**Kick-off: electric handheld paint spray gun**

Home owners want to paint fences, doors and walls without hiring a compressor. We will make a mains-powered handheld spray gun that needs nothing but a wall socket. Plan for 100,000 a year.

**Use**
- It carries at least 750 ml of paint. Full, the paint container may weigh 1.3 kg.
- It delivers at least 300 ml/min of water-thinned paint at 80 mPa·s. The user can turn this down to nothing.
- The spray is a flat fan that can be set upright or level. The gun must keep feeding when pointed down at a floor or up at a ceiling.
- Paint must never leave the gun without air, at the start or the end of a pass.
- Full trigger pull takes no more than 25 N. A hard squeeze of 100 N must do no harm.
- Between passes it rests on a bench by itself, at any filling.
- Everything that paint touches comes apart by hand and is rinsed under the tap, with nothing electrical near the water. Users will also wipe it with white spirit.

**Size and mass**
- It fits a storage box of 340 x 300 x 130 mm, with the loose cord and plug packed beside it.
- It weighs no more than 1.7 kg empty, cord included.

**Electrical**
- 230 V, 50 Hz, no more than 500 W.
- Double insulated, no earth. The plug is CEE 7/17, on 1.8 m of two-core cord, 6.4 mm across.
- The cord must stand a 100 N pull.

**Making it**
We are a plastics moulder and buy in motors, switches and standard hardware. We have no unscrewing cores, and our blow moulds have no base slide.

---

**Where the air and the paint come from**

I start with the air, because it sets the motor. A floor-standing blower with a hose would take weight off the hand, but it adds a second case and a hose to store. The 1.7 kg limit has room for a 550 g motor on the gun, so the blower goes there.

I aim for 0.14 bar in the barrel, and design the pressure parts for 0.2 bar with the outlets blocked. The air leaves through a ring gap round the nozzle tip (44 mm²) and two 3 mm jets (14 mm²). At 0.14 bar it leaves at about 150 m/s; with a flow coefficient of 0.8, 58 mm² passes 7 l/s. A 400 W motor then heats its own air by 400 / (0.007 x 1.2 x 1000) = 48 K, so the same stream can cool the windings; how hot they and the PP barrel run must be measured. I choose a bought 400 W universal motor with its fan casing to the rear.

A paint cup on top would feed itself, but every leak would run toward the mains half. Suction from a bottle below must lift paint almost 200 mm, which costs 0.025 bar before any flow. I put the bottle below and pressurise it with barrel air instead. A rubber umbrella valve lets the air in and closes when the blower stops, which keeps paint out of the air passage.

**A wet half and a dry half**

Rinsing under the tap rules out a one-piece gun. The wet front unit carries barrel, spray head, trigger and bottle. The dry rear unit carries blower, switch and grip. The barrel plugs into the blower's duct and turns 30 degrees onto two bayonet lugs. An O-ring 37 x 2 seals it, and a sprung tongue on the lid hooks under an arm of the housing to stop it turning back. Screws would need a tool.

The bottle is 110 mm across, which leaves about 24 mm for fingers between it and the grip. At the box's full 130 mm only 14 mm would be left, unless the grip moved back. Up to the shoulder it holds π x 53.8² x 96.5, less the rounded base corner: 870 ml. The pickup tube is bent 35 degrees, so its end lies 23 mm off centre and 4.6 mm above the floor. The user turns it forward to spray down and back to spray up.

**One trigger, two events**

Two controls, one for air and one for paint, would let the user open them in the wrong order. I let one trigger do both. It hangs on pivots high on the barrel and carries a 4 mm cross pin 14.2 mm below them. The pin runs through 1.4 mm of free slot in the needle before it pulls, which takes 5.7 degrees. By then a stub on the trigger has pushed a sliding link, whose ramp closes the microswitch at about 4 degrees, or nearly 5 with the switch's tolerance. On release the order reverses.

At the full 14.3 degrees the pin has moved 14.2 x sin 14.3° = 3.5 mm, so the needle lifts 2.1 mm. The finger pulls about 55 mm below the pivots, a ratio of 3.9. The needle spring, at 3.2 N/mm and 8.1 mm of compression, gives 26 N, or 7 N at the finger. The link spring adds 5 N.

The flow knob ends the stroke against the handle. It sits on an M4 screw in the trigger, and 14 turns out (9.8 mm) leave a swing that runs the blower but no longer lifts the needle. A spring under its head holds the setting.

**The spray head**

The needle's cone closes a 2.5 mm nozzle bore. Nozzle, needle and air cap are acetal, for accurate small shapes and easy sliding. One core pin forms the nozzle's bore and seat together. The air cap's horn jets are drilled in a jig, because mould pins for them would cross. The needle's O-ring groove is turned, so that no parting line runs under the seal. Slackening the cap nut frees the air cap to turn, and the nozzle's O-ring seals radially, so it stays tight meanwhile. The nut's thread is only 1 mm deep, so that it strips off its core.

**A bottle thread without an unscrewing core**

A blown neck is loose in size, so I want 1.6 mm of thread overlap. That is deep, and the core that forms the gun body's neck must leave straight down. So I mould the thread in a separate PP ring with 0.95 of a turn, where core and cavity can meet along the crest, and weld it ultrasonically to the lid. At 0.2 bar the bottle pushes down with 0.02 x π x 38.6² = 94 N, and weighs 13 N. The weld band is 1.5 mm high on a radius of 41.2 mm, or 388 mm², so it carries 0.28 MPa.

The bottle is blown HDPE with a flat base, as the mould has no base slide. A foam ring seals its rim.

**The dry half**

The two shells are flame-retardant ABS, 2.5 mm thick over most of the housing, moulded with a straight pull and closed by six 2.9 x 16 tapping screws. Ribs hold the duct, which is glass-filled flame-retardant PA6 because it surrounds a hot motor. A guard in it keeps fingers out when the front unit is off. An EPDM cushion centres the motor and stops air leaking back round it. Air enters through a slotted cover that pulls off by hand, a 50 mm square sponge and a grille. The slots in the housing's side are blind.

The motor draws 400 / 230 = 1.7 A, so I put a 3.15 A fuse in the switched core. The plug fits a socket either way round, so I treat both cores as live. Fuse and neutral splice lie in the middle of the grip; the fuse's end stands 11 mm from the axis of the nearest screw. A nylon clamp holds the cord, and a 36 mm sleeve guards its bend.

The paint-side O-rings and the umbrella valve are FKM, because of the white spirit. Motor, switch, fuse, splice, cord, O-rings, cross pin, screws and insert are bought.

**Putting it together**

The cushion goes on the motor, the motor into the duct with its leads threaded through, and the blower cover on. The blower, switch, link, fuse and splice are laid in the left shell. The sleeve goes into the right shell, and the cord is threaded through it, wired and clamped. Then the right shell closes the housing, and sponge and back cover follow.

On the front unit the lid ring is welded first. Spring and needle go in from the front. The trigger, with its insert, spring and knob already fitted, springs over its pivots, and the pin is pressed through its arms while the needle is held back. Nozzle, air cap and nut follow, then tube seal, valve, foam ring, pickup tube and bottle. The units are twisted together last.

**Against the brief**

- Box: the gun fits the 340 x 300 x 130 mm, at 298 long, 262 high and 115 wide over bottle and cord sleeve. Packing the cord, which has only 15 mm to turn in past its sleeve, is to be tested.
- Mass: about 1.25 kg estimated, of which motor and cord take 0.68. I rate it at 1.5 kg; to be weighed.
- Paint carried: met, 870 ml to the shoulder against 750.
- Flow: about 370 ml/min at 80 mPa·s estimated; to be tested. The trigger's give and pivot play may cut the lift to 1.8 to 1.95 mm. Thicker paint, at 150 mPa·s, may reach only 220.
- Turning down to nothing: met, in 14 turns; at 23.6 (16.5 mm, the whole gap to the handle) the knob locks the trigger.
- Fan upright or level: the setting is met, as the slackened cap turns all the way round. Whether the two jets flatten the spray into an even fan is to be tested.
- Feeding up and down: missed for about the last 240 ml. Pointed straight down or up, the bottle lies level and the tube's end stands 53.8 - 23 = 31 mm above its lowest side. A flexible tube with a weighted end must replace the fixed bend. Feeding from a fuller bottle is to be tested.
- No paint without air: missed. The switching order is right, at nearly 5 against 5.7 degrees, but a half-second pull crosses that gap in 0.5 x 0.7 / 14.3 = 0.02 s. The blower needs some tenths to get up to speed, and there may be pressure still in the bottle. A catch must hold the trigger short of 5.7 degrees until barrel pressure draws it back, and the switch must close at least a degree sooner to give the catch room: 0.7 degrees is only 14.2 x sin 0.7° = 0.17 mm at the pin, and the trigger's pegs have 0.24 mm of play in their holes. The blower's run-up, and whether the catch lets go under a hard pull, are to be tested.
- Trigger pull: 12 N from the springs, about 15 N with friction; to be tested.
- 100 N squeeze: to be tested. The knob passes 100 x 55 / 63.5 = 87 N into the handle. Until the blower is up to speed, or with the plug out, the catch takes the squeeze instead, so it is to be tested too.
- Resting on a bench: missed. A heel bar lets the filled gun lean on bottle and foot, but with less than about 370 g of paint it falls backward. The foot must reach down level with the bottle's base, and back until the empty gun's weight falls in front of its heel. That makes the handle bulkier and takes room from the cord in the box. Whether the gun then stands steady on a base still bowed from the last pass is to be tested.
- Rinsing by hand, away from the mains: met for bottle, pickup tube, nozzle and air cap. Missed for the needle: the pressed cross pin keeps it in the barrel, so it can only be rinsed in place. A headed pin that slides out by hand, held by a spring clip, must replace it; that is one more thing to lose at the sink. Whether the umbrella valve, foam ring and O-rings come out and go back by hand is still to be tried.
- White spirit: to be tested, above all on the ABS shells, which it can crack where the screws stress them.
- Supply, plug, cord and 500 W: met, at 230 V and 400 W, with the CEE 7/17 on 1.8 m of two-core cord.
- Double insulation and cord pull: to be tested.
- Full bottle and pressure: to be tested. The bottle's flat base is the weak place, and will bow while the blower runs and for as long afterwards as the valve holds the air in. If it keeps a bow, it must be made thicker than 1.2 mm.
- Tooling: met; no part needs an unscrewing core or a base slide.
- Volume: moulding suits 100,000 a year, but the drilled jets and the needle's turned groove add machine work to every gun; capacity for that is to be checked.

The model that follows has none of the changes that the four misses call for, and they hold up its release.

design.py (build123d, millimetres) builds the pieces and their assembly, and ends with product, the parts list, where each made piece names the folder of its shop programs. Its other words: bodies: what moves as one, the first standing still; joins: how the copies of a body hold; joints: a tree, each at 0 in the pose drawn; after: joints that move first; holds_by: the pair that keeps a setting, or hand, or load; lifted: off the floor for this move; stops: copies that meet at the end of a range; followers: pushed along until they touch; springs: their two ends; cables: drawn only; order: each copy with the way it comes from, and how far; show: about six seconds of the product at work; stands: false if it is held, hung or bolted down; comes_out: pulls right out; tube: a soft hose that may be pinched shut; yearly: how many are made in a year; spec: the ratings, loads, sizes and flows of such a product; turn: leaves its place by turning; lead: screwed in along its way; tolerances: datums, sizes and fits that matter, by piece. Part 1 of 2:

FILE: design.py
"""Electric handheld paint spray gun: 230 V, 400 W blower, pressure-fed from a 900 ml bottle."""
from functools import cache
from math import hypot, radians, sin, sqrt, tan

from build123d import *

# The gun's origin is where the barrel's axis (x, nozzle at -x) crosses the bottle's axis (z).
AXIS_HEIGHT = 203
CUT, KEEP = Mode.SUBTRACT, Mode.INTERSECT

# Bottle and lid
BOTTLE_R, BOTTLE_WALL, NECK_R = 55, 1.2, 38.6
SHOULDER, SHOULDER_CROWN, NECK_FOOT, RIM = 98, (51, 105.5), 115, 136.2  # above the floor
LID_R, LID_BORE_R = 43, 41
LID_TOP, LID_SEAM, LID_ROOF, LID_FOOT = -62, -64.6, -65.4, -85
LID_LIP_R, LID_LIP_Z, WELD_SHEAR = 41.5, -67.4, 0.3  # shear joint: the lip melts this much off the ring's bore
SEAL_D, SEAL_HOLE, SEAL_T = 79, 34, 2  # squeezed to 1.4 by the rim
# Threads as (pitch, pitch radius, start, slope of the flanks)
BOTTLE_THREAD, BOTTLE_OVERLAP, RING_TURNS = (5, 39.8, -77.5, 0.36), 1.6, 0.95  # 2 deep, with 0.4 of play at crest and root
NUT_THREAD = (3, 19, -28.5, 0.5)  # 1 deep, so that the nut strips off its core
TUBE_D, TUBE_WALL, TUBE_DROP, TUBE_BEND, TUBE_BEND_R, TUBE_TAIL = 9, 1, 92, 35, 35, 29  # pickup tube
TUBE_CHAMFER = 0.4  # leads the tube into its O-ring

# Barrel
NOSE_X, COLLAR_X, BARREL_SEAL_X, SPIGOT_X, TAIL_X = -31, -15, 70.6, 74, 90
NOSE_R, BARREL_R, TAIL_R, SPIGOT_R = 18.4, 20, 20.5, 19
CHANNEL_X, CHANNEL_R, SEAL_BORE_R, BORE_END = -29, 5.6, 4, 61
NECK = [(-63, 18.4, 13.5), (-14, 13.6, 12.3)]  # z, half length, half width
NECK_WALL, NECK_RING = 2, (2.8, -50)
PORT_Z, SOCKET_TOP, TUBE_SEAL_Z, AIR_PORT_X = -70, -59, -67.8, 10.6
PORT_R, PORT_LEDGE, LEDGE_H = 2.25, 0.25, 2.4  # the check valve's barbs catch on the ledge
VALVE_R, VALVE_T, VALVE_LIP = 4.8, 0.8, 0.2  # its disc is wide, so that the blower's low pressure lifts it
BAYONET_X, BAYONET_ANGLE, BAYONET_TURN = 80, 15, 30
LATCH_X, LATCH_W, LATCH_R, LATCH_T = 45.5, 6, 64, 3.4  # the tongue lies on an arc about the barrel
LATCH_STOP_Z, LATCH_HOOK = -69, 20  # the stop lets the barb sink 2.3, of which it needs 1.7; barb and arm are undercut by this angle

# Spray head
TIP_X, SEAT_X, NOZZLE_BORE, FLANGE_R, FLANGE_T = -41.5, -39.6, 2.5, 18.3, 2
NOZZLE_SEAL_X, NOZZLE_GLAND, NOZZLE_TAIL_R, NOZZLE_END = -26, 2.2, 4.4, -23.2
LIP_X, NUT_FRONT, NUT_WIDEST, NUT_R, NUT_PADS, NUT_TURN = -37, -39.3, -20.5, 25.4, 8, 23  # tight at NUT_TURN degrees
HORN_X, HORN_R = -49.5, 16.3
AIR_GAP_R, JET, JET_AT, JET_ANGLE, JET_DEPTH = 4.4, 3, (-45, 0, 8.1), 61, 2.6  # 58 mm2 pass 7 l/s, which cool the motor
NEEDLE_R, NEEDLE_SEAL_X, NEEDLE_GROOVE, NEEDLE_END, NEEDLE_TAIL = 2, 11, 2.7, 41, 46
NEEDLE_TIP, NEEDLE_ROOT_R, NEEDLE_EYE_R = 1.2, 2.27, 3.65
PIN_D, PIN_L, PIN_Z, PIN_SLOT = 4, 45, -0.2, 4.7  # pressed into the trigger's arms; it runs in slots of barrel and needle

# Trigger and flow knob
PIVOT_X, PIVOT_Z, PIVOT_D, PIVOT_FACE = 35, 14, 4.2, 16.8
SWING, LOST_MOTION = 14.3, 1.4  # two stages: the blower starts at 4 degrees, and the pin reaches the end of the needle's slot at 5.7
TRIGGER_FRONT, TRIGGER_BACK, BOSS_END, STUB_END = 18, 41, 49.5, 51.3
INSERT_D, INSERT_L = 5, 8  # heat-set insert M4
KNOB_Z, KNOB_X, KNOB_D, KNOB_T, KNOB_TRAVEL = -49.5, 52, 14, 5, 16.5
STEM_D = 7
STUD_X, STUD_D, STUD_PITCH, STUD_L, STUD_HEAD, STUD_FLATS = 53, 4, 0.7, 22, 2.8, 7  # hexagon screw ISO 4017 in the knob
BLADE = [(-60, 6.5, 15), (-58.5, 7, 18.3), (-56, 7, 17.8), (-53.5, 7, 13.3), (-50, 7, 12.4), (-42, 7, 12.2),
         (-33, 7, 12), (-28, 7.5, 12.6), (-24, 9.5, 15.3), (-21.5, 11.5, 18), (-18, 13, 19)]  # z, half width, depth
BLADE_POCKET = [(-58, 5, 13.5), (-56.5, 5, 13.5), (-54, 5, 10.6), (-29, 5, 10), (-24.8, 6, 12)]
FORK_SIDE = [(21.5, -21.5), (24.5, -7), (28, 11.5), (35, 18), (41.7, 11), (42.4, -3), (41.5, -19), (41.5, -27), (28, -27)]

# Shells. A row is a half section: place, from, to, half width, fullness at from, fullness at to
WALL, RIB, BLEND = 2.5, 1.6, 9.5
HOUSING = [(67.5, -27.5, 28, 28, 0.15, 0.15), (70, -29.5, 31, 30, 0.15, 0.15), (75, -32.5, 35, 32.5, 0.2, 0.2),
           (84, -35, 39.5, 35, 0.2, 0.25), (103, -37, 45, 39.5, 0.25, 0.3), (133, -39, 51.5, 43.5, 0.3, 0.3),
           (163, -41.5, 56.5, 46.5, 0.3, 0.3), (190, -44, 58.5, 47.5, 0.3, 0.3), (210, -46.5, 58.5, 47.5, 0.25, 0.3),
           (232, -47.5, 56, 46.5, 0.2, 0.25)]
BELLY = [(165, -38.5, -20, 13, 0.5, 0.5), (171, -43.5, -20, 16, 0.5, 0.5), (179, -45, -20, 17, 0.5, 0.5), (203, -47, -20, 18, 0.5, 0.5),
         (207, -49.5, -20, 18.5, 0.5, 0.5), (215, -49, -20, 18.5, 0.5, 0.5), (220, -45, -20, 17, 0.5, 0.5)]
HANDLE = [(-170, 66.5, 128.3, 23.7, 0.7, 0.9), (-162.5, 65, 129.5, 24.7, 0.7, 0.9), (-159, 66, 128.3, 23.7, 0.6, 0.75), (-156, 68.7, 126, 22, 0.5, 0.5),
          (-153.5, 74, 123.5, 19.5, 0.35, 0.35), (-150, 82.5, 120.5, 16.5, 0.25, 0.25), (-144, 87, 119, 14.5, 0.25, 0.25),
          (-131, 85, 120.5, 15, 0.25, 0.25), (-111, 80, 119, 16, 0.25, 0.25), (-89, 76.5, 116, 16, 0.25, 0.25),
          (-69, 74.5, 112.5, 15.5, 0.25, 0.25), (-50, 73.5, 109.5, 15.7, 0.25, 0.25), (-36, 73.5, 109.5, 17, 0.25, 0.25),
          (-22, 73.5, 111, 19, 0.25, 0.25)]
FOOT = [(-180, 67.5, 127, 22.5, 0.7, 0.9), (-178, 66, 128.5, 23.7, 0.7, 0.9), (-161, 66.2, 128.3, 23.5, 0.7, 0.9)]
SOLE_SLOPE, SKIRT_Z = 5, -162.5
HEEL, HEEL_W = (122.3, -182.4), 17  # bar under the sole, on which the filled gun leans
ARM_TOP, ARM_FOOT, ARM_W, ARM_HEAD = -61, -66.2, 10, (43.5, 55.5)
SEAM = Location((223, 0, 5), (0, 3, 0))  # where the back cover meets the shells
COVER = [(0, -51.9, 51.6, 47, 0.18, 0.23), (6, -50.5, 51, 45.9, 0.18, 0.23), (11.5, -45.5, 47.5, 42.7, 0.18, 0.23),
         (15.5, -38, 41.5, 37, 0.18, 0.23), (18, -28, 32, 28, 0.18, 0.23)]
COVER_WALL, COVER_SLOTS, COVER_SLOT_PITCH, COVER_SLOT_R, COVER_SLOT_Z = 2.3, 7, 9.5, 44, 2
PANEL = [(85.5, -11), (86.5, 17.5), (191, 38.5), (194.5, 35), (153, 8.75), (111.5, -17.5)]  # the middle point keeps its long edge straight, and a land beside the vent field
LABEL = [(90, -9), (89.5, 13), (141, 24), (146.5, 9.5), (111.5, -14)]  # recess for the label
VENT_FIELD = [(120, -15.5), (195.5, 32.5), (212.5, 17.5), (208.5, 14), (207.5, -22.5), (167.5, -29.5)]
VENT_LIMIT = [(125.5, -17.5), (197, 28), (206.5, 18.5), (206, -5), (167, -27.5)]
VENT_START, VENT_DIP = 120, 1.5  # the field sinks toward the back, in degrees
VENT_AT, VENT_ANGLE, VENT_PITCH, VENT_W = (182.5, 0.5), 33.5, 10.5, 5
GRIP = [(103, -54.5), (98.5, -58), (94.5, -63.5), (92.7, -72), (97, -94), (101, -120), (102.5, -138), (105.5, -143), (114, -144.5)]
GRIP_DEPTH = 1.1
# Tongues and grooves of the seam, as (rows, side, from, to, set in by)
LIPS = [(HOUSING, 2, 75, 219, 0), (HOUSING, 1, 122, 168, 0), (HANDLE, 1, -146, -39, 0), (HANDLE, 2, -143, -43, GRIP_DEPTH)]
FOOT_FIELD = [(78, -165.5), (78, -172.5), (122, -176), (122, -165.5)]
COVER_BOSSES = [(211.5, 48), (211.5, -35)]  # the back cover's clips snap over these two
SCREWS = [(100, 33.5), (93, -67), (92, -117), (82, -167.5), *COVER_BOSSES]  # heads on the right side
SCREW_SEAT, PILOT, CLEARANCE, BOSS_D = 6, 2.3, 3.3, 6
CLIP_Y, CLIP_W, CLIP_T, CLIP_BITE = -7.3, 11, 2.7, 1.2
CLAMP_AT, CLAMP_PITCH, CLAMP_T, CLAMP_SEAT = (102.5, 0, -130), 14, 5, 6.5
CORD_D, CORD_AT, SLEEVE_SEAT, SLEEVE_L = 6.4, (104, 24, -170.5), 3.5, 36  # the cord leaves the foot's right side, in a guard of over 5 diameters

# Blower, filter, switch and fuse
DUCT_X, DUCT_R, MOTOR_Z = 67, 25, 6
GUARD_X, GUARD_T, GUARD_R, STATOR_RIB_ANGLE = 91.5, 4.5, 11.9, 63
SHOULDER_X, DUCT_END, DUCT_RIM_R, DUCT_SEAT_R = 173, 199, 39.4, 37.2
FAN_X, FAN_L, FAN_R, STATOR_FLATS = 177, 18, 35, 44
LEAD_X, LEAD_Y, LEAD_D, LEAD_HOLE = 131, 3.5, 2.3, 2.5
FILTER_X, FILTER_W, FILTER_R, FILTER_T = 213, 50, 11, 10
LINK_X, LINK_Z, LINK_T, LINK_TRAVEL = 53.5, -31.5, 4, 11
LINK_STOP, LINK_SEAT, LINK_GUIDE, LINK_END, LINK_RAMP = 80.5, 92.2, 111.2, 114, 2.7
SWITCH_X, SWITCH_Z, SWITCH_T, SWITCH_HOLES = 95, -43.8, 6.4, 9.5
PLUNGER_X, PLUNGER_TOP, SWITCH_TABS = -2.5, 8.9, (-8, 0.8)
SWITCH_PRESS, SWITCH_TRAVEL = 1.2, 1.5  # the cam presses it past its trip point (0.2 to 0.8) and short of its end
FUSE_X, SPLICE_X, FUSE_Z, FUSE_L, FUSE_ENDS = 94, 102, -92, 20, 28  # live metal keeps 8 from the screws and the outside


def across(x, z=0):
    """The plane square to the barrel at x; its sketch axes are y and z."""
    return Plane((x, 0, z), (0, 1, 0), (1, 0, 0))


def thread(size, root, crest, turns):
    """A right-hand ridge about z. An inside ridge lies just behind the outside one, flank on flank."""
    pitch, radius, start, slope = size
    way = 1 if crest > root else -1
    half = lambda r: 0.2 * pitch - way * slope * (r - radius)
    edge = crest - 0.1 * way
    corners = [(root, 0, -half(root)), (edge, 0, -half(edge)), (crest, 0, 0), (edge, 0, half(edge)), (root, 0, half(root))]
    ridge = Solid.sweep(Face(Wire.make_polygon(corners)), Edge.make_helix(pitch, pitch * turns, radius), is_frenet=True)
    return Pos(0, 0, start) * ridge


def flank(size):
    """From the middle of an outside ridge to the middle of the inside ridge that bears on it."""
    return 0.4 * size[0] + 0.02


def arch(start, end, depth, full_start, full_end, whole=False):
    """A half section over a base line on x, with 2 degrees of draft. Fullness 0.15 is an ellipse, 1 nearly square."""
    rise = [depth * (0.55 + 0.45 * full) for full in (full_start, full_end)]
    run = [0.28 * (1 - full) * (end - start) + 0.05 * depth for full in (full_start, full_end)]
    top, lean = 1.6 * depth - sum(rise) / 4, 0 if whole else 0.035
    curve = Edge.make_bezier((start, 0), (start + lean * rise[0], rise[0]), (start + run[0], top),
                             (end - run[1], top), (end - lean * rise[1], rise[1]), (end, 0))
    return Wire([curve, curve.mirror(Plane.XZ) if whole else Edge.make_line((end, 0), (start, 0))])


def inset(rows, wall):
    """The rows of the body that lies one wall further in."""
    inner = []
    for k, row in enumerate(rows):
        a, b = rows[max(k - 1, 0)], rows[min(k + 1, len(rows) - 1)]
        slopes = [way * (b[i] - a[i]) / (b[0] - a[0]) for i, way in ((1, -1), (2, 1), (3, 1))]
        mean = sum(slopes) / 3
        shift = wall * mean / hypot(1, mean)
        less = [wall * hypot(1, s) - s * shift for s in slopes]
        inner.append((row[0] + shift, row[1] + less[0], row[2] - less[1], row[3] - less[2], *row[4:]))
    return inner


def even(rows, count=24):
    """Rows at even steps on smooth curves through the given ones: a loft through uneven rows bulges."""
    steps = [hypot(b[0] - a[0], max(abs(v - u) for u, v in zip(a[1:4], b[1:4]))) for a, b in zip(rows, rows[1:])]
    rates = [[(v - u) / h for u, v in zip(a, b)] for a, b, h in zip(rows, rows[1:], steps)]
    inner = [[(p * k + q * h) / (h + k) for p, q in zip(a, b)] for a, b, h, k in zip(rates, rates[1:], steps, steps[1:])]
    slopes, out = [rates[0], *inner, rates[-1]], []
    for i in range(count):
        s, k = i * sum(steps) / (count - 1), 0
        while k < len(steps) - 1 and s > steps[k]:
            s, k = s - steps[k], k + 1
        t, h = s / steps[k], steps[k]
        out.append([(1 + 2 * t) * (1 - t) ** 2 * a + t * (1 - t) ** 2 * h * p + t * t * (3 - 2 * t) * b + t * t * (t - 1) * h * q
                    for a, b, p, q in zip(rows[k], rows[k + 1], slopes[k], slopes[k + 1])])
    return out


def lying(rows, past, ruled=False):
    """The left half of a body along x; it reaches past the parting plane."""
    return Solid.make_loft([Plane((x, past, 0), (0, 0, 1), (1, 0.02 * (x == rows[0][0]), 0)) * arch(z0, z1, w + past, *full)
                            for x, z0, z1, w, *full in (rows if ruled else even(rows, 32))], ruled)


def upright(rows, past, sloped=0):
    """The left half of a body along z. The first rows may be sloped."""
    rows = rows if sloped else even(rows, 44)
    sole = (-tan(radians(SOLE_SLOPE)), -0.02, -1)
    places = [Plane(((r[1] + r[2]) / 2, past, r[0]), z_dir=sole, x_dir=(1, 0, sole[0])) if k < sloped else
              Plane(((r[1] + r[2]) / 2, past, r[0]), (1, 0, 0), (0, 0.02 * bool(sloped), -1)) for k, r in enumerate(rows)]
    return Solid.make_loft([place * arch((x0 - x1) / 2, (x1 - x0) / 2, w + past, *full)
                            for place, (z, x0, x1, w, *full) in zip(places, rows)], bool(sloped))


# ---------------------------------------------------------------- front unit

@cache
def needle_bore():
    """Socket of the nozzle, paint chamber, seal land, needle guide and spring pocket, cored from the front."""
    gland = NOZZLE_SEAL_X + NOZZLE_GLAND / 2
    with BuildPart() as bore:
        with BuildSketch():
            Polygon((NOSE_X - 1, 0), (NOSE_X - 1, CHANNEL_R + 0.4), (CHANNEL_X, CHANNEL_R + 0.4), (CHANNEL_X + 0.8, CHANNEL_R + 0.03),
                    (gland, CHANNEL_R - 0.03), (gland, NOZZLE_TAIL_R + 0.5), (gland + 0.4, NOZZLE_TAIL_R + 0.2), (4.5, 4.35),
                    (7.5, SEAL_BORE_R), (16, SEAL_BORE_R), (BORE_END, 3.6), (BORE_END, 0), align=None)
        revolve(axis=Axis.X)
    return bore.part


@cache
def paint_riser():
    """Socket of the pickup tube, with a lip that keeps its O-ring in, and the passage up to the needle."""
    r = TUBE_D / 2
    with BuildPart() as riser:
        with BuildSketch(Plane.YZ):
            Polygon((0, PORT_Z), (r + 1.15, PORT_Z), (r + 1, PORT_Z + 0.7), (r + 1.2, TUBE_SEAL_Z - 1), (r + 1.18, TUBE_SEAL_Z + 1),
                    (r + 0.2, TUBE_SEAL_Z + 1), (r + 0.1, SOCKET_TOP), (r - 0.5, SOCKET_TOP), (3.55, -22), (3.35, -19), (3.1, 0), (0, 0), align=None)
        revolve(axis=Axis.Z)
    return riser.part


@cache
def air_port():
    """Leads barrel air down the neck to the check valve; it widens at a ledge just inside its mouth."""
    with BuildPart() as port:
        with BuildSketch(Plane.YZ):
            Polygon((0, PORT_Z), (PORT_R, PORT_Z), (PORT_R, PORT_Z + LEDGE_H), (PORT_R + PORT_LEDGE, PORT_Z + LEDGE_H + 0.1), (2, -14), (0, -14), align=None)
        revolve(axis=Axis.Z)
    return Pos(AIR_PORT_X, 0, 0) * port.part


def riser_wall():
    """Carries the paint across the air passage."""
    return Solid.make_cylinder(5.2, 16, Plane((0, 0, -19), (0, 1, 0), (0, 0, 1)))


@cache
def front_air():
    """The air passage round the paint channel; its core also hollows the cross web."""
    with BuildPart() as air:
        with BuildSketch():
            Polygon((NOSE_X, 0), (NOSE_X, 16.4), (30, 15.8), (30, CHANNEL_R + 2.05), (CHANNEL_X, CHANNEL_R + 1.5), (CHANNEL_X, 0), align=None)
        revolve(axis=Axis.X)
        with BuildSketch(Plane.XZ):
            Polygon((NOSE_X, -20), (0, -20), (0, -2.6), (31, -2.3), (31, 2.3), (0, 2.6), (0, 20), (NOSE_X, 20), align=None)
        extrude(amount=20, both=True, mode=KEEP)
        add(riser_wall(), mode=CUT)
    return air.part


@cache
def rear_air():
    """The air passage above and below the cross web, which shuts the pin's slot off from the air."""
    with BuildPart() as air:
        with BuildSketch():
            Polygon((0, 6.2), (0, 16.4), (TAIL_X, 17.2), (TAIL_X, 0), (BORE_END + 2, 0), (BORE_END + 2, 5.3), align=None)
        revolve(axis=Axis.X)
        with BuildSketch(Plane.XZ):
            Polygon((0, -4.5), (42.5, -4.1), (42.5, 4.1), (0, 4.5), align=None)
        extrude(amount=20, both=True, mode=CUT)
        add(riser_wall(), mode=CUT)
    return air.part

def make_gun_body():
    with BuildPart() as scoop:  # the trigger's arms swing in it
        with BuildSketch(Plane.XZ):
            Polygon((24, -16), (59, -16), (40.5, 16), (31.5, 16), align=None)
        extrude(amount=25, both=True)
        with BuildSketch(across(0)):
            Circle(18.6)
            Polygon((0, 0), (-16, -21), (16, -21), align=None)  # its lower steps stand square to the barrel's skin
        extrude(amount=TAIL_X, mode=CUT)
    with BuildPart() as risers:  # walls of the paint riser and the air port
        with BuildSketch(Plane.XY.offset(PORT_Z)):
            Circle(TUBE_D / 2 + 2.4)
            with Locations((AIR_PORT_X, 0)):  # its end is the check valve's seat
                Circle(VALVE_R + 0.2)
        extrude(amount=56, taper=-0.6)
    with BuildPart() as neck_room:
        for z, a, b in NECK:
            with BuildSketch(Plane.XY.offset(z)):
                Ellipse(a - NECK_WALL, b - NECK_WALL)
        loft()
        with BuildSketch(across(-20)):
            Circle(BARREL_R - 0.8)
        extrude(amount=40, mode=CUT)
        with BuildSketch(Plane.XY.offset(NECK[0][0])):
            Ellipse(NECK[0][1] - NECK_WALL, NECK[0][2] - NECK_WALL)
        extrude(amount=-3)
        add(risers.part, mode=CUT)
        with BuildSketch(Plane.XY.offset(LID_ROOF + 0.5)):  # web from the riser to the neck's wall
            with Locations((AIR_PORT_X + 1, 0)):
                Rectangle(12, 4)
        extrude(amount=50, taper=-0.6, mode=CUT)
    with BuildPart() as body:
        with BuildSketch():  # barrel
            Polygon((NOSE_X, 0), (NOSE_X, NOSE_R), (COLLAR_X - 0.1, NOSE_R), (COLLAR_X + 0.1, 22.7), (COLLAR_X + 2.4, 22.7),
                    (COLLAR_X + 3, BARREL_R), (56.5, 19.6), (59.5, 21), (60.5, 21), (61, TAIL_R), (SPIGOT_X - 0.5, TAIL_R),
                    (SPIGOT_X, TAIL_R - 0.4), (SPIGOT_X, SPIGOT_R + 0.03), (BAYONET_X + 3, SPIGOT_R - 0.1), (TAIL_X - 0.4, SPIGOT_R - 0.5),
                    (TAIL_X, SPIGOT_R - 0.8), (TAIL_X, 0), align=None)
            with Locations((BARREL_SEAL_X, SPIGOT_R + 1)):  # groove of the O-ring
                Rectangle(2.7, 2, mode=CUT)
        revolve(axis=Axis.X)
        add(scoop.part, mode=CUT)
        for z, a, b in NECK:
            with BuildSketch(Plane.XY.offset(z)):
                Ellipse(a, b)
        loft()
        with BuildSketch(Plane.YZ) as lid:
            Polygon((0, LID_ROOF), (SEAL_D / 2 + 0.1, LID_ROOF), (SEAL_D / 2 + 0.15, LID_LIP_Z), (LID_LIP_R, LID_LIP_Z), (LID_LIP_R, LID_SEAM),
                    (LID_R, LID_SEAM), (LID_R, LID_TOP - 1), (0, LID_TOP + 0.5), align=None)
            fillet(lid.vertices().group_by(Axis.X)[-1].sort_by(Axis.Y)[-1], 1.3)
        revolve(axis=Axis.Z)
        add(split(risers.part, Plane.XY.offset(LID_TOP - 2), Keep.BOTTOM, mode=Mode.PRIVATE))
        with BuildSketch(Plane.XZ):  # pivot bosses
            with Locations((PIVOT_X, PIVOT_Z - 0.5)):
                Circle(4.1)
        extrude(amount=PIVOT_FACE, both=True, taper=1)
        with BuildSketch(across(NOSE_X, 0.9 - NOSE_R)):  # key of the nozzle
            Rectangle(2.4, 1.4)
        extrude(amount=0.4 - FLANGE_T)
        with BuildSketch(Plane.XZ):  # pad in front of the trigger
            with Locations((18.5, -19.5)):
                Rectangle(4.4, 2.4)
        extrude(amount=2.5, both=True)
        with BuildSketch(Plane.XZ.offset(11.5)):  # ring on the neck
            with Locations(NECK_RING):
                Circle(3.9)
        extrude(amount=3)
        with Locations(Plane.XZ * Pos(*NECK_RING, 14.3)):
            Cylinder(2.6, 2, mode=CUT)
        with BuildSketch(Plane.XZ):  # root of the latch; it stops the twist against the arm's head
            Polygon((35, -64), (LID_R, -64), (LID_R + 0.5, -68), (ARM_HEAD[1] - 1, -68), (ARM_HEAD[1] - 1, ARM_TOP), (38, ARM_TOP), align=None)
        add(extrude(amount=-3, mode=Mode.PRIVATE).moved(Pos(0, ARM_W + 0.15, 0)))
        for y, end, less in ((ARM_W + 3, ARM_HEAD[1] - 1, 0), (ARM_W + 12, 39, 0.15)):  # its gusset
            with BuildSketch(Plane.XZ.offset(-y)):
                Polygon((35 + 2 * less, -64 + less), (end, -64 + less), (end, ARM_TOP - less), (38, ARM_TOP - less), align=None)
        loft()
        with BuildSketch(Plane.XY.offset(LID_SEAM)):
            Polygon((39, 0), (LID_R + 0.05, 0), (LID_R + 0.25, ARM_W + 1), (39, ARM_W + 1), align=None)
        extrude(amount=1.8)
        with BuildSketch(across(LATCH_X)):  # tongue, barb and thumb tab
            with BuildLine():
                RadiusArc((ARM_W + 1, -63.05), (-ARM_W - 0.3, -63.15), LATCH_R)
                barb = PolarLine((-ARM_W - 0.3, -63.15), 1.9, 90 - LATCH_HOOK)
                Polyline(barb @ 1, barb @ 1 - (1.2, 0), (-14.3, -63.2), (-20, -70.5), (-17.8, -72.2), (-12.8, -66.2))
                RadiusArc((-12.8, -66.2), (ARM_W + 1, -66.5), -LATCH_R - LATCH_T)
                Line((ARM_W + 1, -66.5), (ARM_W + 1, -63.05))
            make_face()
        extrude(amount=LATCH_W)
        add([front_air(), rear_air(), neck_room.part], mode=CUT)
        add([needle_bore(), paint_riser(), air_port()], mode=CUT)
        with BuildSketch(Plane.XZ):  # slot for the cross pin; its front end is the trigger's stop
            with Locations((PIVOT_X + 2.05, 0)):
                SlotOverall(PIN_D + 4.2, PIN_SLOT)
        extrude(amount=BARREL_R, both=True, taper=-0.5, mode=CUT)
        with Locations((PIVOT_X, PIVOT_FACE, PIVOT_Z), (PIVOT_X, -PIVOT_FACE, PIVOT_Z)):
            Cylinder(PIVOT_D / 2 + 0.12, 7, rotation=(90, 0, 0), mode=CUT)
        with BuildSketch(Plane.XZ.offset(14)):  # bayonet slots
            Polygon((BAYONET_X - 0.15, -7.7), (BAYONET_X + 3.15, -7.7), (BAYONET_X + 3.15, 1.6), (TAIL_X + 1, 1.6),
                    (TAIL_X + 1, 7.9), (BAYONET_X - 0.15, 7.9), align=None)
        slot = extrude(amount=6, mode=Mode.PRIVATE)
        add([slot, Rot(180, 0, 0) * slot], mode=CUT)
        add(Plane((0, 0, 0), (0, 0, 1), (1, 0, 0)) * thread(NUT_THREAD, NOSE_R - 0.3, 19.35, 3.5))
    return body.part


RING_THREAD = Pos(0, 0, BOTTLE_THREAD[0] / 4 - flank(BOTTLE_THREAD)) * Rot(0, 0, 90)  # under the middle of the bottle's thread


def make_lid_ring():
    with BuildPart() as ring:  # welded under the lid, so that its one deep turn of thread needs no unscrewing core
        with BuildSketch(Plane.YZ):  # drawn as moulded: a lead-in for the lid's lip, then the shoulder that melts
            Polygon((LID_BORE_R + 0.15, LID_FOOT), (LID_R - 0.1, LID_FOOT), (LID_R + 0.1, LATCH_STOP_Z), (LID_R, LID_SEAM), (LID_LIP_R + 0.1, LID_SEAM),
                    (LID_LIP_R + 0.08, LID_SEAM - 1), (LID_LIP_R - WELD_SHEAR, LID_SEAM - 1.3), (LID_BORE_R, BOTTLE_THREAD[2] + 1.5), align=None)
        revolve(axis=Axis.Z)
        add(RING_THREAD * thread(BOTTLE_THREAD, LID_BORE_R + 0.4, BOTTLE_THREAD[1] - BOTTLE_OVERLAP / 2, RING_TURNS))
        with BuildSketch(Plane.XY.offset(LATCH_STOP_Z)):  # stop under the latch's tongue
            with Locations((LATCH_X, 1 - ARM_W)):
                Rectangle(9.2, 2)
        stop = extrude(amount=-6, taper=1, mode=Mode.PRIVATE)
        add(split(stop, Plane((LID_R, 0, LATCH_STOP_Z - 5), z_dir=(-1, 0, 2)), mode=Mode.PRIVATE))
    return ring.part


def make_cap_nut():
    back = COLLAR_X - 0.8
    with BuildPart() as pad:
        with BuildSketch(Plane.XY.offset(19)) as outline:
            Polygon((-36, -3.9), (-17.5, -4.4), (-17.5, 4.4), (-36, 3.9), align=None)
            fillet(outline.vertices(), 2.2)
        extrude(amount=8)
        with BuildSketch():
            Polygon((-37, 0), (-37, 23.3), (NUT_WIDEST - 1.5, NUT_R - 0.05), (NUT_WIDEST, NUT_R), (-18.5, NUT_R - 0.1), (-17, 24), (-17, 0), align=None)
        revolve(axis=Axis.X, mode=KEEP)
    with BuildPart() as nut:
        with BuildSketch():
            Polygon((NUT_FRONT, 0), (NUT_FRONT, 20.7), (NUT_FRONT + 0.5, 21.2), (NUT_WIDEST, 23.1), (back, 23), (back, 0), align=None)
        revolve(axis=Axis.X)
        add([Rot(360 * k / NUT_PADS, 0, 0) * pad.part for k in range(NUT_PADS)])
        with BuildSketch():
            Polygon((NUT_FRONT, 0), (NUT_FRONT, HORN_R + 0.3), (LIP_X, HORN_R + 0.3), (LIP_X, 19.3), (back, 19.7), (back, 0), align=None)
        revolve(axis=Axis.X, mode=CUT)
        add(Plane((flank(NUT_THREAD), 0, 0), (0, 0, 1), (1, 0, 0)) * Rot(0, 0, -NUT_TURN) * thread(NUT_THREAD, 19.9, 18.65, 3))
    return nut.part


def jet(side):
    """The plane at the mouth of a horn's jet; it looks along the jet, toward the spray."""
    return Plane(Rot(side, 0, 0) * Location(JET_AT, (0, -90 - JET_ANGLE, 0)))


def air_cap_blank():
    back = NOSE_X - FLANGE_T
    with BuildPart() as horn:
        for x, low, width in ((-38, 4.3, 12), (HORN_X, 10.5, 9.5)):
            with BuildSketch(across(x, low)):
                Rectangle(width, 14, align=(Align.CENTER, Align.MIN))
        loft()
        with BuildSketch() as rim:
            Polygon((-38, 0), (-38, HORN_R - 0.05), (HORN_X, HORN_R - 0.2), (HORN_X, 0), align=None)
            fillet(rim.vertices().group_by(Axis.X)[0].sort_by(Axis.Y)[-1], 1.5)
        revolve(axis=Axis.X, mode=KEEP)
    with BuildPart() as cap:
        with BuildSketch():
            Polygon((TIP_X, 0), (TIP_X, 6.4), (NUT_FRONT, 9.5), (NUT_FRONT + 0.3, HORN_R), (LIP_X, HORN_R), (LIP_X, FLANGE_R - 0.05),
                    (back, FLANGE_R), (back, 0), align=None)
        revolve(axis=Axis.X)
        add([horn.part, Rot(180, 0, 0) * horn.part])
        with BuildSketch():  # air chamber and the ring gap round the nozzle
            Polygon((TIP_X, 0), (TIP_X, AIR_GAP_R), (-40.2, AIR_GAP_R), (-37.3, 8), (-37.2, 14.4), (-35, 14.5), (-35, 16.4), (back, 16.5),
                    (back, 0), align=None)
        revolve(axis=Axis.X, mode=CUT)
        for way in (1, -1):
            for x, low, high, width in ((-37, 6.5, 13.8, 7.6), (HORN_X + 1.8, 11.6, 13.7, 5.6)):  # passage in the horn
                with BuildSketch(across(x, way * (low + high) / 2)):
                    Rectangle(width, high - low)
            loft(mode=CUT)
    return cap.part


def make_air_cap():
    with BuildPart() as cap:
        add(air_cap_blank())
        with Locations(jet(0).offset(0.3), jet(180).offset(0.3)):
            Hole(JET / 2, JET_DEPTH + 0.3)
    return cap.part


def make_nozzle():
    front, spigot, step = NOSE_X - FLANGE_T, CHANNEL_R - 0.12, NOZZLE_SEAL_X - NOZZLE_GLAND / 2
    with BuildPart() as nozzle:
        with BuildSketch():  # the O-ring on its tail seals radially, so it stays tight when the nut is slackened
            Polygon((TIP_X, NOZZLE_BORE / 2), (TIP_X, 2.3), (TIP_X + 1.5, 2.4), (-35.5, 4.9), (front, 5.1), (front, FLANGE_R), (NOSE_X, FLANGE_R),
                    (NOSE_X, spigot), (step, spigot - 0.04), (step, NOZZLE_TAIL_R), (NOZZLE_END - 0.4, NOZZLE_TAIL_R - 0.03), (NOZZLE_END, NOZZLE_TAIL_R - 0.3),
                    (NOZZLE_END, 3.3), (-36.5, 3.1), (SEAT_X + 0.9, NOZZLE_BORE / 2 + 0.39), (SEAT_X, NOZZLE_BORE / 2), align=None)
        revolve(axis=Axis.X)
        with BuildSketch(across(front)):
            with PolarLocations(12.3, 6):
                Circle(3)
            with Locations((0, 0.2 - NOSE_R)):  # notch for the key
                Rectangle(2.6, 3)
        extrude(amount=FLANGE_T, mode=CUT)
    return nozzle.part


def needle_blank():
    tip, groove = SEAT_X - NEEDLE_TIP, NEEDLE_GROOVE / 2 - 0.2
    with BuildPart() as needle:
        with BuildSketch():
            Polygon((tip, 0), (tip, 0.73), (SEAT_X + 1.5, NEEDLE_R - 0.1), (SEAT_X + 3, NEEDLE_R),
                    (7, NEEDLE_R), (NEEDLE_SEAL_X - 2.6, 3.2), (NEEDLE_SEAL_X - groove, 3.2), (NEEDLE_SEAL_X - groove, NEEDLE_ROOT_R + 0.25),
                    (NEEDLE_SEAL_X + groove, NEEDLE_ROOT_R + 0.25), (NEEDLE_SEAL_X + groove, SEAL_BORE_R - 0.12), (14, SEAL_BORE_R - 0.12), (14.2, 1.6), (28.3, 1.6),
                    (28.5, NEEDLE_EYE_R), (NEEDLE_END - 0.5, NEEDLE_EYE_R), (NEEDLE_END, 3.4), (NEEDLE_END, 2.1), (NEEDLE_TAIL, 1.9), (NEEDLE_TAIL, 0), align=None)
        revolve(axis=Axis.X)
        with BuildSketch(across(13.5)):  # guide ribs
            Rectangle(6.8, 1.5)
            Rectangle(1.5, 6.8)
        extrude(amount=15.5)
        with BuildSketch(Plane.XZ):  # the pin crosses the lost motion before it lifts the needle
            with Locations((PIVOT_X + PIN_D / 2 + LOST_MOTION, 0)):
                RectangleRounded(PIN_D + 4, PIN_SLOT, 1.4, align=(Align.MAX, Align.CENTER))
        extrude(amount=4, both=True, mode=CUT)
    return needle.part


def make_needle():
    with BuildPart() as needle:
        add(needle_blank())
        with BuildSketch(across(NEEDLE_SEAL_X)):  # the O-ring's groove is turned, which takes the parting line off it
            Circle(SEAL_BORE_R)
            Circle(NEEDLE_ROOT_R, mode=CUT)
        extrude(amount=NEEDLE_GROOVE / 2, both=True, mode=CUT)
    return needle.part


def fork_body(grow, taper):
    """What the fork wraps round (grow = 0), or its outside. It widens and drops toward the back, for draft and for the swing."""
    with BuildPart() as fork:
        for x, more, drop in ((TRIGGER_FRONT, 0, 0), (TRIGGER_BACK + 2, taper, 3)):
            r = BARREL_R + 0.1 + grow + more
            low = r + 0.35 * grow  # the yoke is thicker than the arms: it carries their pull in torsion
            half = [(r - 3, 21), (r - 2.6, 13), (r - 0.6, 6), (r, 0), (0.87 * low, -0.5 * low - drop / 2), (0.5 * low, -0.87 * low - drop)]
            with BuildSketch(across(x)):
                with BuildLine():
                    Spline(*half, (0, -low - drop), *[(-y, z) for y, z in half[::-1]])
                    Line(half[0], (-half[0][0], half[0][1]))
                make_face()
        loft()
    return fork.part


def blade(rows, ruled=False):
    """The finger blade: round in front, flat behind."""
    return Solid.make_loft([Plane((TRIGGER_BACK, 0, z), (0, 1, 0), (0.03 * ((k == 0) - (z == rows[-1][0])), 0, 1)) * arch(-w, w, depth, 0.6, 0.6)
                            for k, (z, w, depth) in enumerate(rows if ruled else even(rows))], ruled)


def trigger_windows():
    """The hole of the cross pin, and the sunk windows round its ends."""
    with BuildPart() as windows:
        with BuildSketch(Plane.XZ.offset(PIN_L / 2 - 0.3)):
            with Locations((PIVOT_X, PIN_Z)):
                RectangleRounded(4.8, 5.8, 1)
        extrude(amount=18)
        mirror(about=Plane.XZ)
        with Locations((PIVOT_X, 0, PIN_Z)):
            Cylinder(PIN_D / 2 - 0.04, PIN_L, rotation=(90, 0, 0))
    return windows.part


def make_trigger():
    with BuildPart() as peg:  # the arms spring over the pivot bosses until their pegs drop in
        with Locations((PIVOT_X, PIVOT_FACE - 0.7, PIVOT_Z)):
            Cylinder(PIVOT_D / 2, 4.6, rotation=(90, 0, 0))
        chamfer(peg.edges().sort_by(Axis.Y)[0], 0.5)
    with BuildPart() as trigger:
        with BuildSketch(Plane.XZ):
            with BuildLine():
                Polyline(FORK_SIDE[6], *FORK_SIDE[7:], FORK_SIDE[0])
                Spline(FORK_SIDE[:3])
                ThreePointArc(FORK_SIDE[2:5])
                Spline(FORK_SIDE[4:7])
            make_face()
        extrude(amount=25, both=True)
        add(fork_body(2.3, 0.4), mode=KEEP)
        add(blade(BLADE))
        add([fork_body(0, 0.3), Pos(0.6, 0, 0) * blade(BLADE_POCKET, True)], mode=CUT)
        with BuildSketch(Plane.XZ):  # stub that pushes the switch link
            with BuildLine():
                sides = Polyline((STUB_END - 0.6, -38.6), (30.5, -38.9), (30.5, -31.3), (STUB_END - 0.6, -31.6))
                ThreePointArc(sides @ 1, (STUB_END, -35), sides @ 0)
            make_face()
        stub = extrude(amount=2, both=True, mode=Mode.PRIVATE)
        with BuildSketch(across(30.5)):
            Rectangle(3.8, 100)
        add(stub & extrude(amount=22, taper=0.6, mode=Mode.PRIVATE))
        with BuildSketch(across(BOSS_END, KNOB_Z)):  # boss of the flow knob
            Circle(5.1)
        boss = extrude(amount=29.8 - BOSS_END, taper=-0.8, mode=Mode.PRIVATE)
        add(boss & (Pos(0.8, 0, 0) * blade(BLADE) + Solid.make_cylinder(6, 10, across(TRIGGER_BACK - 1, KNOB_Z))))
        with BuildSketch(Plane.XY.offset(KNOB_Z)):  # the insert is melted into this hole, and the knob's screw runs on behind it
            floor = STUD_X - STUD_L - 0.7
            Polygon((BOSS_END, 0), (BOSS_END, INSERT_D / 2 - 0.05), (floor, STUD_D / 2 + 0.25), (floor, 0), align=None)
        revolve(axis=Axis((0, 0, KNOB_Z), (1, 0, 0)), mode=CUT)
        add([peg.part, mirror(peg.part, Plane.XZ, mode=Mode.PRIVATE)])
        add(trigger_windows(), mode=CUT)
    return trigger.part


def make_flow_knob():
    with BuildPart() as knob:  # moulded over the head of a screw
        with BuildSketch(Plane.XY.offset(KNOB_X - STUD_X)):
            Circle(KNOB_D / 2)
        extrude(amount=KNOB_T, taper=1)
        fillet(knob.edges().sort_by(Axis.Z)[-1], 0.8)
        with BuildSketch(Plane.XY.offset(KNOB_X - STUD_X)):  # the stem meets the trigger's boss at full flow
            Circle(STEM_D / 2)
        extrude(amount=BOSS_END - KNOB_X, taper=1)
        add(make_knob_screw(), mode=CUT)
    return knob.part


def make_check_valve():
    neck, barb = PORT_R - 0.05, PORT_R + 0.4
    with BuildPart() as valve:  # umbrella valve
        with BuildSketch(Plane.YZ):  # the stem's barbs spring out behind the port's ledge and pull the disc onto its seat
            Polygon((0, 0), (neck, 0), (neck, LEDGE_H - 0.1), (barb, LEDGE_H + 0.1), (barb, LEDGE_H + 1.2), (1.7, 6.5), (0, 6.5), align=None)
        revolve(axis=Axis.Z)
        with BuildSketch():  # the stem is flat: barrel air passes on both sides, where the disc is free to bend as two flaps
            Rectangle(10, 1.3)
        extrude(amount=7, mode=KEEP)
        with BuildSketch(Plane.YZ):  # the disc's lip presses on the port's mouth; barrel air lifts it, the bottle's pressure shuts it
            Polygon((0, -2.5), (0.65, -2.5), (0.65, -VALVE_T), (VALVE_R, -VALVE_T), (VALVE_R, VALVE_LIP), (VALVE_R - 0.3, VALVE_LIP),
                    (VALVE_R - 0.6, 0), (0, 0), align=None)
        revolve(axis=Axis.Z)
    return valve.part


def make_pickup_tube():
    with BuildPart() as tube:
        with BuildLine(Plane.XZ):
            Line((0, 0), (0, -TUBE_DROP))
            bend = CenterArc((-TUBE_BEND_R, -TUBE_DROP), TUBE_BEND_R, 0, -TUBE_BEND)
            Line(bend @ 1, bend @ 1 + (bend % 1) * TUBE_TAIL)
        with BuildSketch():
            Circle(TUBE_D / 2)
            Circle(TUBE_D / 2 - TUBE_WALL, mode=CUT)
        sweep()
        chamfer([end.outer_wire().edge() for end in tube.faces().filter_by(GeomType.PLANE)], TUBE_CHAMFER)
    return tube.part


def make_bottle_seal():
    with BuildPart() as seal:
        with BuildSketch():
            Circle(SEAL_D / 2)
            Circle(SEAL_HOLE / 2, mode=CUT)
        extrude(amount=-SEAL_T)
    return seal.part


def bottle_body(wall):
    """The bottle's outside (wall = 0) or its room."""
    r, neck = BOTTLE_R - wall, NECK_R - wall
    with BuildPart() as body:
        with BuildSketch(Plane.YZ) as side:  # a flat base, as the mould has no base slide
            Polygon((0, wall), (r, wall), (r, SHOULDER - 0.25 * wall), (SHOULDER_CROWN[0] - 0.75 * wall, SHOULDER_CROWN[1] - 0.65 * wall),
                    (neck, NECK_FOOT - 0.5 * wall), (neck, RIM), (0, RIM), align=None)
            corners = side.vertices().sort_by(Axis.Y)
            for corner, radius in zip([corners[:2].sort_by(Axis.X)[-1], *corners[2:5]], (13 - wall, 4 - wall, 25 - wall, 2 + wall)):
                fillet(side.vertices().sort_by_distance(corner)[0], radius)
        revolve(axis=Axis.Z)
        pitch, radius, start, slope = BOTTLE_THREAD  # the wall follows the thread
        add(thread((pitch, radius - 2.5 * wall, AXIS_HEIGHT + start, slope), neck - 0.3, radius + BOTTLE_OVERLAP / 2 - 1.3 * wall, 1.5))
    return body.part


def make_bottle():
    return bottle_body(0) - bottle_body(BOTTLE_WALL)


# ---------------------------------------------------------------- rear unit

def sunk(outline, floor):
    """What is taken out of the left side within an outline, down to a floor."""
    with BuildPart() as field:
        with BuildSketch(Plane.XZ.offset(55)):
            Polygon(*outline, align=None) if isinstance(outline, list) else add(outline)
        extrude(amount=-45)
        add(floor, mode=CUT)
    return field.part


def dished(outline, body, depth, apex, corner):
    """The same with sloping walls: they run from the outline on the body toward an apex inside it."""
    apex = Vector(apex)
    rays = [body.find_intersection_points(Axis((x, -60, z), (0, 1, 0)))[0][0] - apex for x, z in outline]
    with BuildPart() as field:
        for reach in (20, 60):
            with BuildSketch(Plane.XZ.offset(reach - apex.Y)) as shape:
                Polygon(*[tuple(apex - ray * reach / ray.Y)[::2] for ray in rays], align=None)
                fillet(shape.vertices().sort_by(Axis.X)[:corner[1]], corner[0] * reach / 40)
        loft()
        add(Pos(0, depth, 0) * body, mode=CUT)
    return field.part

def dipped(body, depth):
    """A body moved in to the floor of the vent field."""
    return Pos(0, depth, 0) * body.rotate(Axis((VENT_START, -35, 0), (0, 0, 1)), VENT_DIP)


def blended(housing, handle, radius):
    """Housing and handle as one body, with a fillet where they meet."""
    both = housing.fuse(handle)
    return both.fillet(radius, [e for e in new_edges(housing, handle, combined=both) if e.bounding_box().min.Y < -5])


@cache
def shell_outside():
    housing, foot = lying(HOUSING, 0.5), upright(FOOT, 0.8, 2)
    with BuildSketch() as vents:
        with Locations(Location(VENT_AT, VENT_ANGLE)):
            with GridLocations(0, VENT_PITCH, 1, 3):
                Rectangle(130, VENT_W)
            Rectangle(VENT_W, 50, rotation=21, mode=CUT)
        Polygon(*VENT_LIMIT, align=None, mode=KEEP)
    with BuildPart() as grip:
        with BuildSketch(Plane.XZ.offset(15.5)):
            with BuildLine():
                Spline(GRIP)
                Polyline(GRIP[-1], (130, -140), (130, -56), GRIP[0])
            make_face()
        extrude(amount=24, dir=(-0.8, -1, 0), both=True)  # the step slopes
        add(upright(inset(HANDLE, GRIP_DEPTH), 1.6), mode=CUT)
    with BuildPart() as outside:
        add(blended(housing, upright(HANDLE, 0.5), BLEND))
        split(bisect_by=Plane((0, 0, SKIRT_Z), z_dir=(0, 0.02, 1)))
        add([lying(BELLY, 0.6, True), foot])
        add(dished(PANEL, housing, 1.3, (130, 5, 12), (5, 3)), mode=CUT)
        add(dished(LABEL, housing, 2.3, (122, 0, 5), (2.5, 5)), mode=CUT)
        add(sunk(VENT_FIELD, dipped(housing, 0.5)), mode=CUT)
        add(sunk(vents.sketch, dipped(housing, 2.3)), mode=CUT)
        add(sunk(FOOT_FIELD, Pos(0, 1, 0) * foot), mode=CUT)
        add(grip.part, mode=CUT)
        with BuildSketch(Plane.XZ.offset(-0.7)):
            with Locations(HEEL):
                RectangleRounded(3.5, 2.8, 0.8)
        extrude(amount=HEEL_W + 0.7, taper=0.5)
        with BuildSketch(across(ARM_HEAD[1] - 1)):  # latch arm
            with BuildLine():
                ThreePointArc((0.9, ARM_TOP), (-5, ARM_TOP - 0.9), (-ARM_W, ARM_TOP - 2.8))
                Polyline((-ARM_W, ARM_TOP - 2.8), (-ARM_W, ARM_FOOT + 0.1), (0.9, ARM_FOOT - 0.1), (0.9, ARM_TOP))
            make_face()
        extrude(amount=27)
        with BuildSketch(Plane.XZ.offset(-1)):  # its head hooks over the lid's tongue
            Polygon((ARM_HEAD[0], ARM_TOP + 0.3), (ARM_HEAD[0], ARM_FOOT), (LATCH_X - 0.4, ARM_FOOT), (LATCH_X - 0.4, -64), (LATCH_X + LATCH_W + 0.4, -64),
                    (LATCH_X + LATCH_W + 0.4, -71), (ARM_HEAD[1], -71), (ARM_HEAD[1], ARM_TOP - 1.3), (ARM_HEAD[1] - 3, ARM_TOP + 0.3), align=None)
        extrude(amount=ARM_W + 1, taper=0.8)
        with BuildSketch(across(LATCH_X - 0.35)):
            Circle(LATCH_R + LATCH_T + 0.4)
            Circle(LATCH_R - 0.2, mode=CUT)
            with Locations(Location((0.05 - ARM_W, -62.9), -LATCH_HOOK)):  # undercut for the barb
                Rectangle(4, 8, align=(Align.MAX, Align.CENTER))
        extrude(amount=LATCH_W + 0.7, mode=CUT)
    return outside.part


@cache
def shell_room():
    """The bare room inside a shell."""
    rows = inset(HOUSING, WALL)
    housing = lying([(HOUSING[0][0] + WALL, *rows[0][1:]), *rows[1:]], 2)
    belly = [(x + WALL * (k < 2) - WALL * (k > 4) + (k in (3, 4)), z0 + WALL, z1, w - WALL, *full) for k, (x, z0, z1, w, *full) in enumerate(BELLY)]
    foot = [(z, FOOT[1][1] + WALL, FOOT[1][2] - WALL, FOOT[1][3] - WALL, *FOOT[1][4:]) for z in (FOOT[0][0] + WALL, SKIRT_Z - 1)]
    handle = inset(HANDLE[:2], WALL + 1.6) + [(z, x0, x1 + 0.4 - GRIP_DEPTH, *rest) for z, x0, x1, *rest in inset(HANDLE, WALL + 0.4)[2:]]
    with BuildPart() as room:
        add([blended(housing, upright(handle, 2), BLEND + WALL), lying(belly, 2.2, True), upright(foot, 2.4, 1)])
        for field, floor in ((PANEL, Pos(0, 1.3, 0) * housing), (VENT_FIELD, dipped(housing, 1.4))):  # the wall follows them
            add(sunk(offset(Face(Wire.make_polygon(field)), 1.8, mode=Mode.PRIVATE), floor), mode=CUT)
    return room.part


@cache
def shell_ribs():
    """Seats of the duct and the blower cover, guides of the link, the ledge beside the switch and the cradle of fuse and splice."""
    ribs = []
    for x, low, high, seat_r, seat_z in ((LINK_STOP - RIB, -38.5, 50, DUCT_R + 0.2, 0), (LINK_GUIDE, LINK_Z - 3.5, LINK_Z + 3.5, DUCT_R, 0),
                                         (SHOULDER_X - RIB - 0.3, -55, 65, 32.7, MOTOR_Z), (DUCT_END + 2.35, -55, 65, 35, MOTOR_Z)):
        with BuildPart() as rib:
            with BuildSketch(Plane.XZ.offset(-3)):
                with Locations((x + RIB / 2, (low + high) / 2)):
                    Rectangle(RIB - 0.2, high - low)
            extrude(amount=53, taper=-0.5)
            with BuildSketch(across(x - 1, seat_z)):
                Circle(seat_r)
            extrude(amount=RIB + 2, mode=CUT)
        ribs.append(rib.part)
    with BuildPart() as ledge:
        with BuildSketch(Plane.XZ.offset(SWITCH_T / 2 + 0.1)):
            with Locations((SWITCH_X, SWITCH_Z)):
                SlotCenterToCenter(SWITCH_HOLES + 1, 2.6)
        extrude(amount=18, taper=-0.5)
    with BuildPart() as cradle:
        with BuildSketch(Plane.XZ.offset(-3)):
            with Locations(((FUSE_X + SPLICE_X) / 2, FUSE_Z)), GridLocations(0, FUSE_L + 2, 1, 2):
                Rectangle(SPLICE_X - FUSE_X + 7, RIB - 0.2)
        extrude(amount=20, taper=-0.5)
        with Locations((FUSE_X, 0, FUSE_Z), (SPLICE_X, 0, FUSE_Z)):
            Cylinder(1.35, FUSE_ENDS, mode=CUT)
    return [*ribs, ledge.part, *cradle.solids()]


def shell_openings():
    """Nose, back, the link's slots and the notches for the blower's keys."""
    with BuildPart() as openings:
        with BuildSketch(across(DUCT_X - 1)):
            Circle(DUCT_R + 0.1)
        extrude(amount=8)
        with Locations((74, 0, LINK_Z - 0.05)):  # the link can rise by only 0.1, so that its cam presses the switch well home
            Box(20, LINK_T + 0.5, 6.3)
        with Locations((LINK_GUIDE, 0, LINK_Z - 0.05)):
            Box(6, LINK_T, LINK_T - 0.1)
        with Locations((SHOULDER_X - 1, 0, MOTOR_Z + 35), (DUCT_END + 3, 0, MOTOR_Z + 35)):
            Box(6, 2.7, 8)
        with Locations(SEAM * Rot(0, 0, -0.6) * Pos(15, 0, 0)):
            Box(30, 120, 140)
    return openings.part


def posts(places, start, diameter, end, taper):
    """Round posts or holes along -y, from y = start to y = end."""
    length = start - end
    return [Solid.make_cone(diameter / 2, diameter / 2 + length * tan(radians(taper)), length, Plane((x, start, z), (1, 0, 0), (0, -1, 0))) for x, z in places]


def shell(inside):
    """A left half with its ribs and whatever else stands inside it."""
    return split(shell_outside() - shell_room().cut(*shell_ribs(), *inside), Plane.XZ)


def seam_lips(inner, outer, start, end, shorter=0):
    """Bands in the rim, between two distances from the inside and from y = start to y = end."""
    with BuildPart() as lips:
        with BuildSketch(Plane.XZ.offset(-start)):
            for rows, side, low, high, shift in LIPS:
                steps = [k for k, row in enumerate(even(rows, 60)) if low < row[0] < high]
                rails = [[(row[0], row[side]) if rows is HOUSING else (row[side], row[0])
                          for row in even(inset(rows, WALL + shift - by), 60)[steps[0] + shorter:steps[-1] - shorter]] for by in (inner, outer)]
                with BuildLine():
                    for rail, tip in zip(rails, (0, -1)):
                        Spline(rail)
                        Line(rails[0][tip], rails[1][tip])
                make_face()
        extrude(amount=end - start, dir=(0, 1, 0))
    return lips.part


CLAMP_SCREWS = [(CLAMP_AT[0] + way * CLAMP_PITCH / 2, CLAMP_AT[2]) for way in (-1, 1)]


def make_left_shell():
    with BuildPart() as saddle:  # the cord is clamped against it
        with BuildSketch(Plane.XZ.offset(2.6)):
            with Locations((CLAMP_AT[0], CLAMP_AT[2])):
                Rectangle(CLAMP_PITCH - 4, RIB)
        extrude(amount=15, taper=-0.5)
    bosses, pilots = posts(SCREWS + CLAMP_SCREWS, 3, BOSS_D, -38, 0.6), posts(SCREWS + CLAMP_SCREWS, 4, PILOT + 0.2, -41, -0.6)
    half = shell([saddle.part, *[boss - pilot for boss, pilot in zip(bosses, pilots)]])
    tongue = seam_lips(0.25, 1.15, -0.3, 1.5, 1)
    with BuildPart() as left:
        add([half, tongue])
        add(shell_openings(), mode=CUT)
        add(posts([(SWITCH_X + way * SWITCH_HOLES / 2, SWITCH_Z) for way in (-1, 1)], 2, 2.15, -4, 0.5))  # pegs of the switch
    return left.part


def make_right_shell():
    half, groove = shell(posts(SCREWS, 3, 9.4, -38, 0.6)), seam_lips(-1.4, 1.25, -1, 1.7)
    with BuildPart() as right:
        add(half)
        add(shell_openings(), mode=CUT)
        add(posts(SCREWS, -SCREW_SEAT, 6.2, -45, 0.6), mode=CUT)  # wells of the screw heads
        add(posts(SCREWS, 1, CLEARANCE, -SCREW_SEAT - 1, 0.5), mode=CUT)
        add(posts([CORD_AT[::2]], SLEEVE_SEAT - CORD_AT[1], 13, -CORD_AT[1], 0.6))  # seat of the cord's sleeve
        add(posts([CORD_AT[::2]], -18, 9.9, -26, 0.6), mode=CUT)
        with Locations((LATCH_X + LATCH_W + 0.6, 0, ARM_TOP)):  # this half of the arm ends behind the tongue
            Box(12, 30, 24, rotation=(0, 0, 0.8), align=(Align.MAX, Align.CENTER, Align.CENTER), mode=CUT)
        with Locations(SEAM * Pos(0, -COVER[0][3], 0)):  # notch for a fingernail, to pull the back cover off
            Box(3.4, 12, 16, mode=CUT)
        mirror(about=Plane.XZ, mode=Mode.REPLACE)
        add(groove, mode=CUT)
    return right.part


def cover_body(rows, ruled=False):
    return Solid.make_loft([Plane((x, 0, 0), (0, 0, 1), (1, 0, 0)) * arch(z0, z1, w, *full, whole=True)
                            for x, z0, z1, w, *full in (rows if ruled else even(rows, 24))], ruled)


def cover_lip(x, less):
    _, low, high, wide, *full = COVER[0]
    return x, low + less, high - less, wide - less, *full


def cover_room(wall):
    inner = inset(COVER, wall)
    return cover_body([cover_lip(-2.1, wall + 2), cover_lip(2.5, wall + 2.1), *inner[2:-1], (COVER[-1][0] - wall, *inner[-1][1:])], True)


def clip_places():
    """Where the back cover's clips meet their bosses, in the cover's frame: x along the clip, y from its face toward the boss."""
    centres = [(SEAM.inverse() * Pos(x, CLIP_Y, z)).position for x, z in COVER_BOSSES]
    return [Plane(centre - (0, 0, way * (BOSS_D / 2 + 0.15 - CLIP_BITE)), (1, 0, 0), (0, -way, 0)) for centre, way in zip(centres, (1, -1))]


def clip_notch(place):
    """The notch in which a boss lies; its flanks let go at a firm pull."""
    with BuildPart() as notch:
        with BuildSketch(place):
            Polygon((-1.1, -CLIP_BITE - 0.05), (1.1, -CLIP_BITE - 0.05), (3.1, 0.4), (3.1, 2.5), (-3.1, 2.5), (-3.1, 0.4), align=None)
        extrude(amount=CLIP_W / 2 + 1, dir=(0, 1, 0))
        extrude(notch.faces().sort_by(Axis.Y)[0], amount=50)
    return notch.part
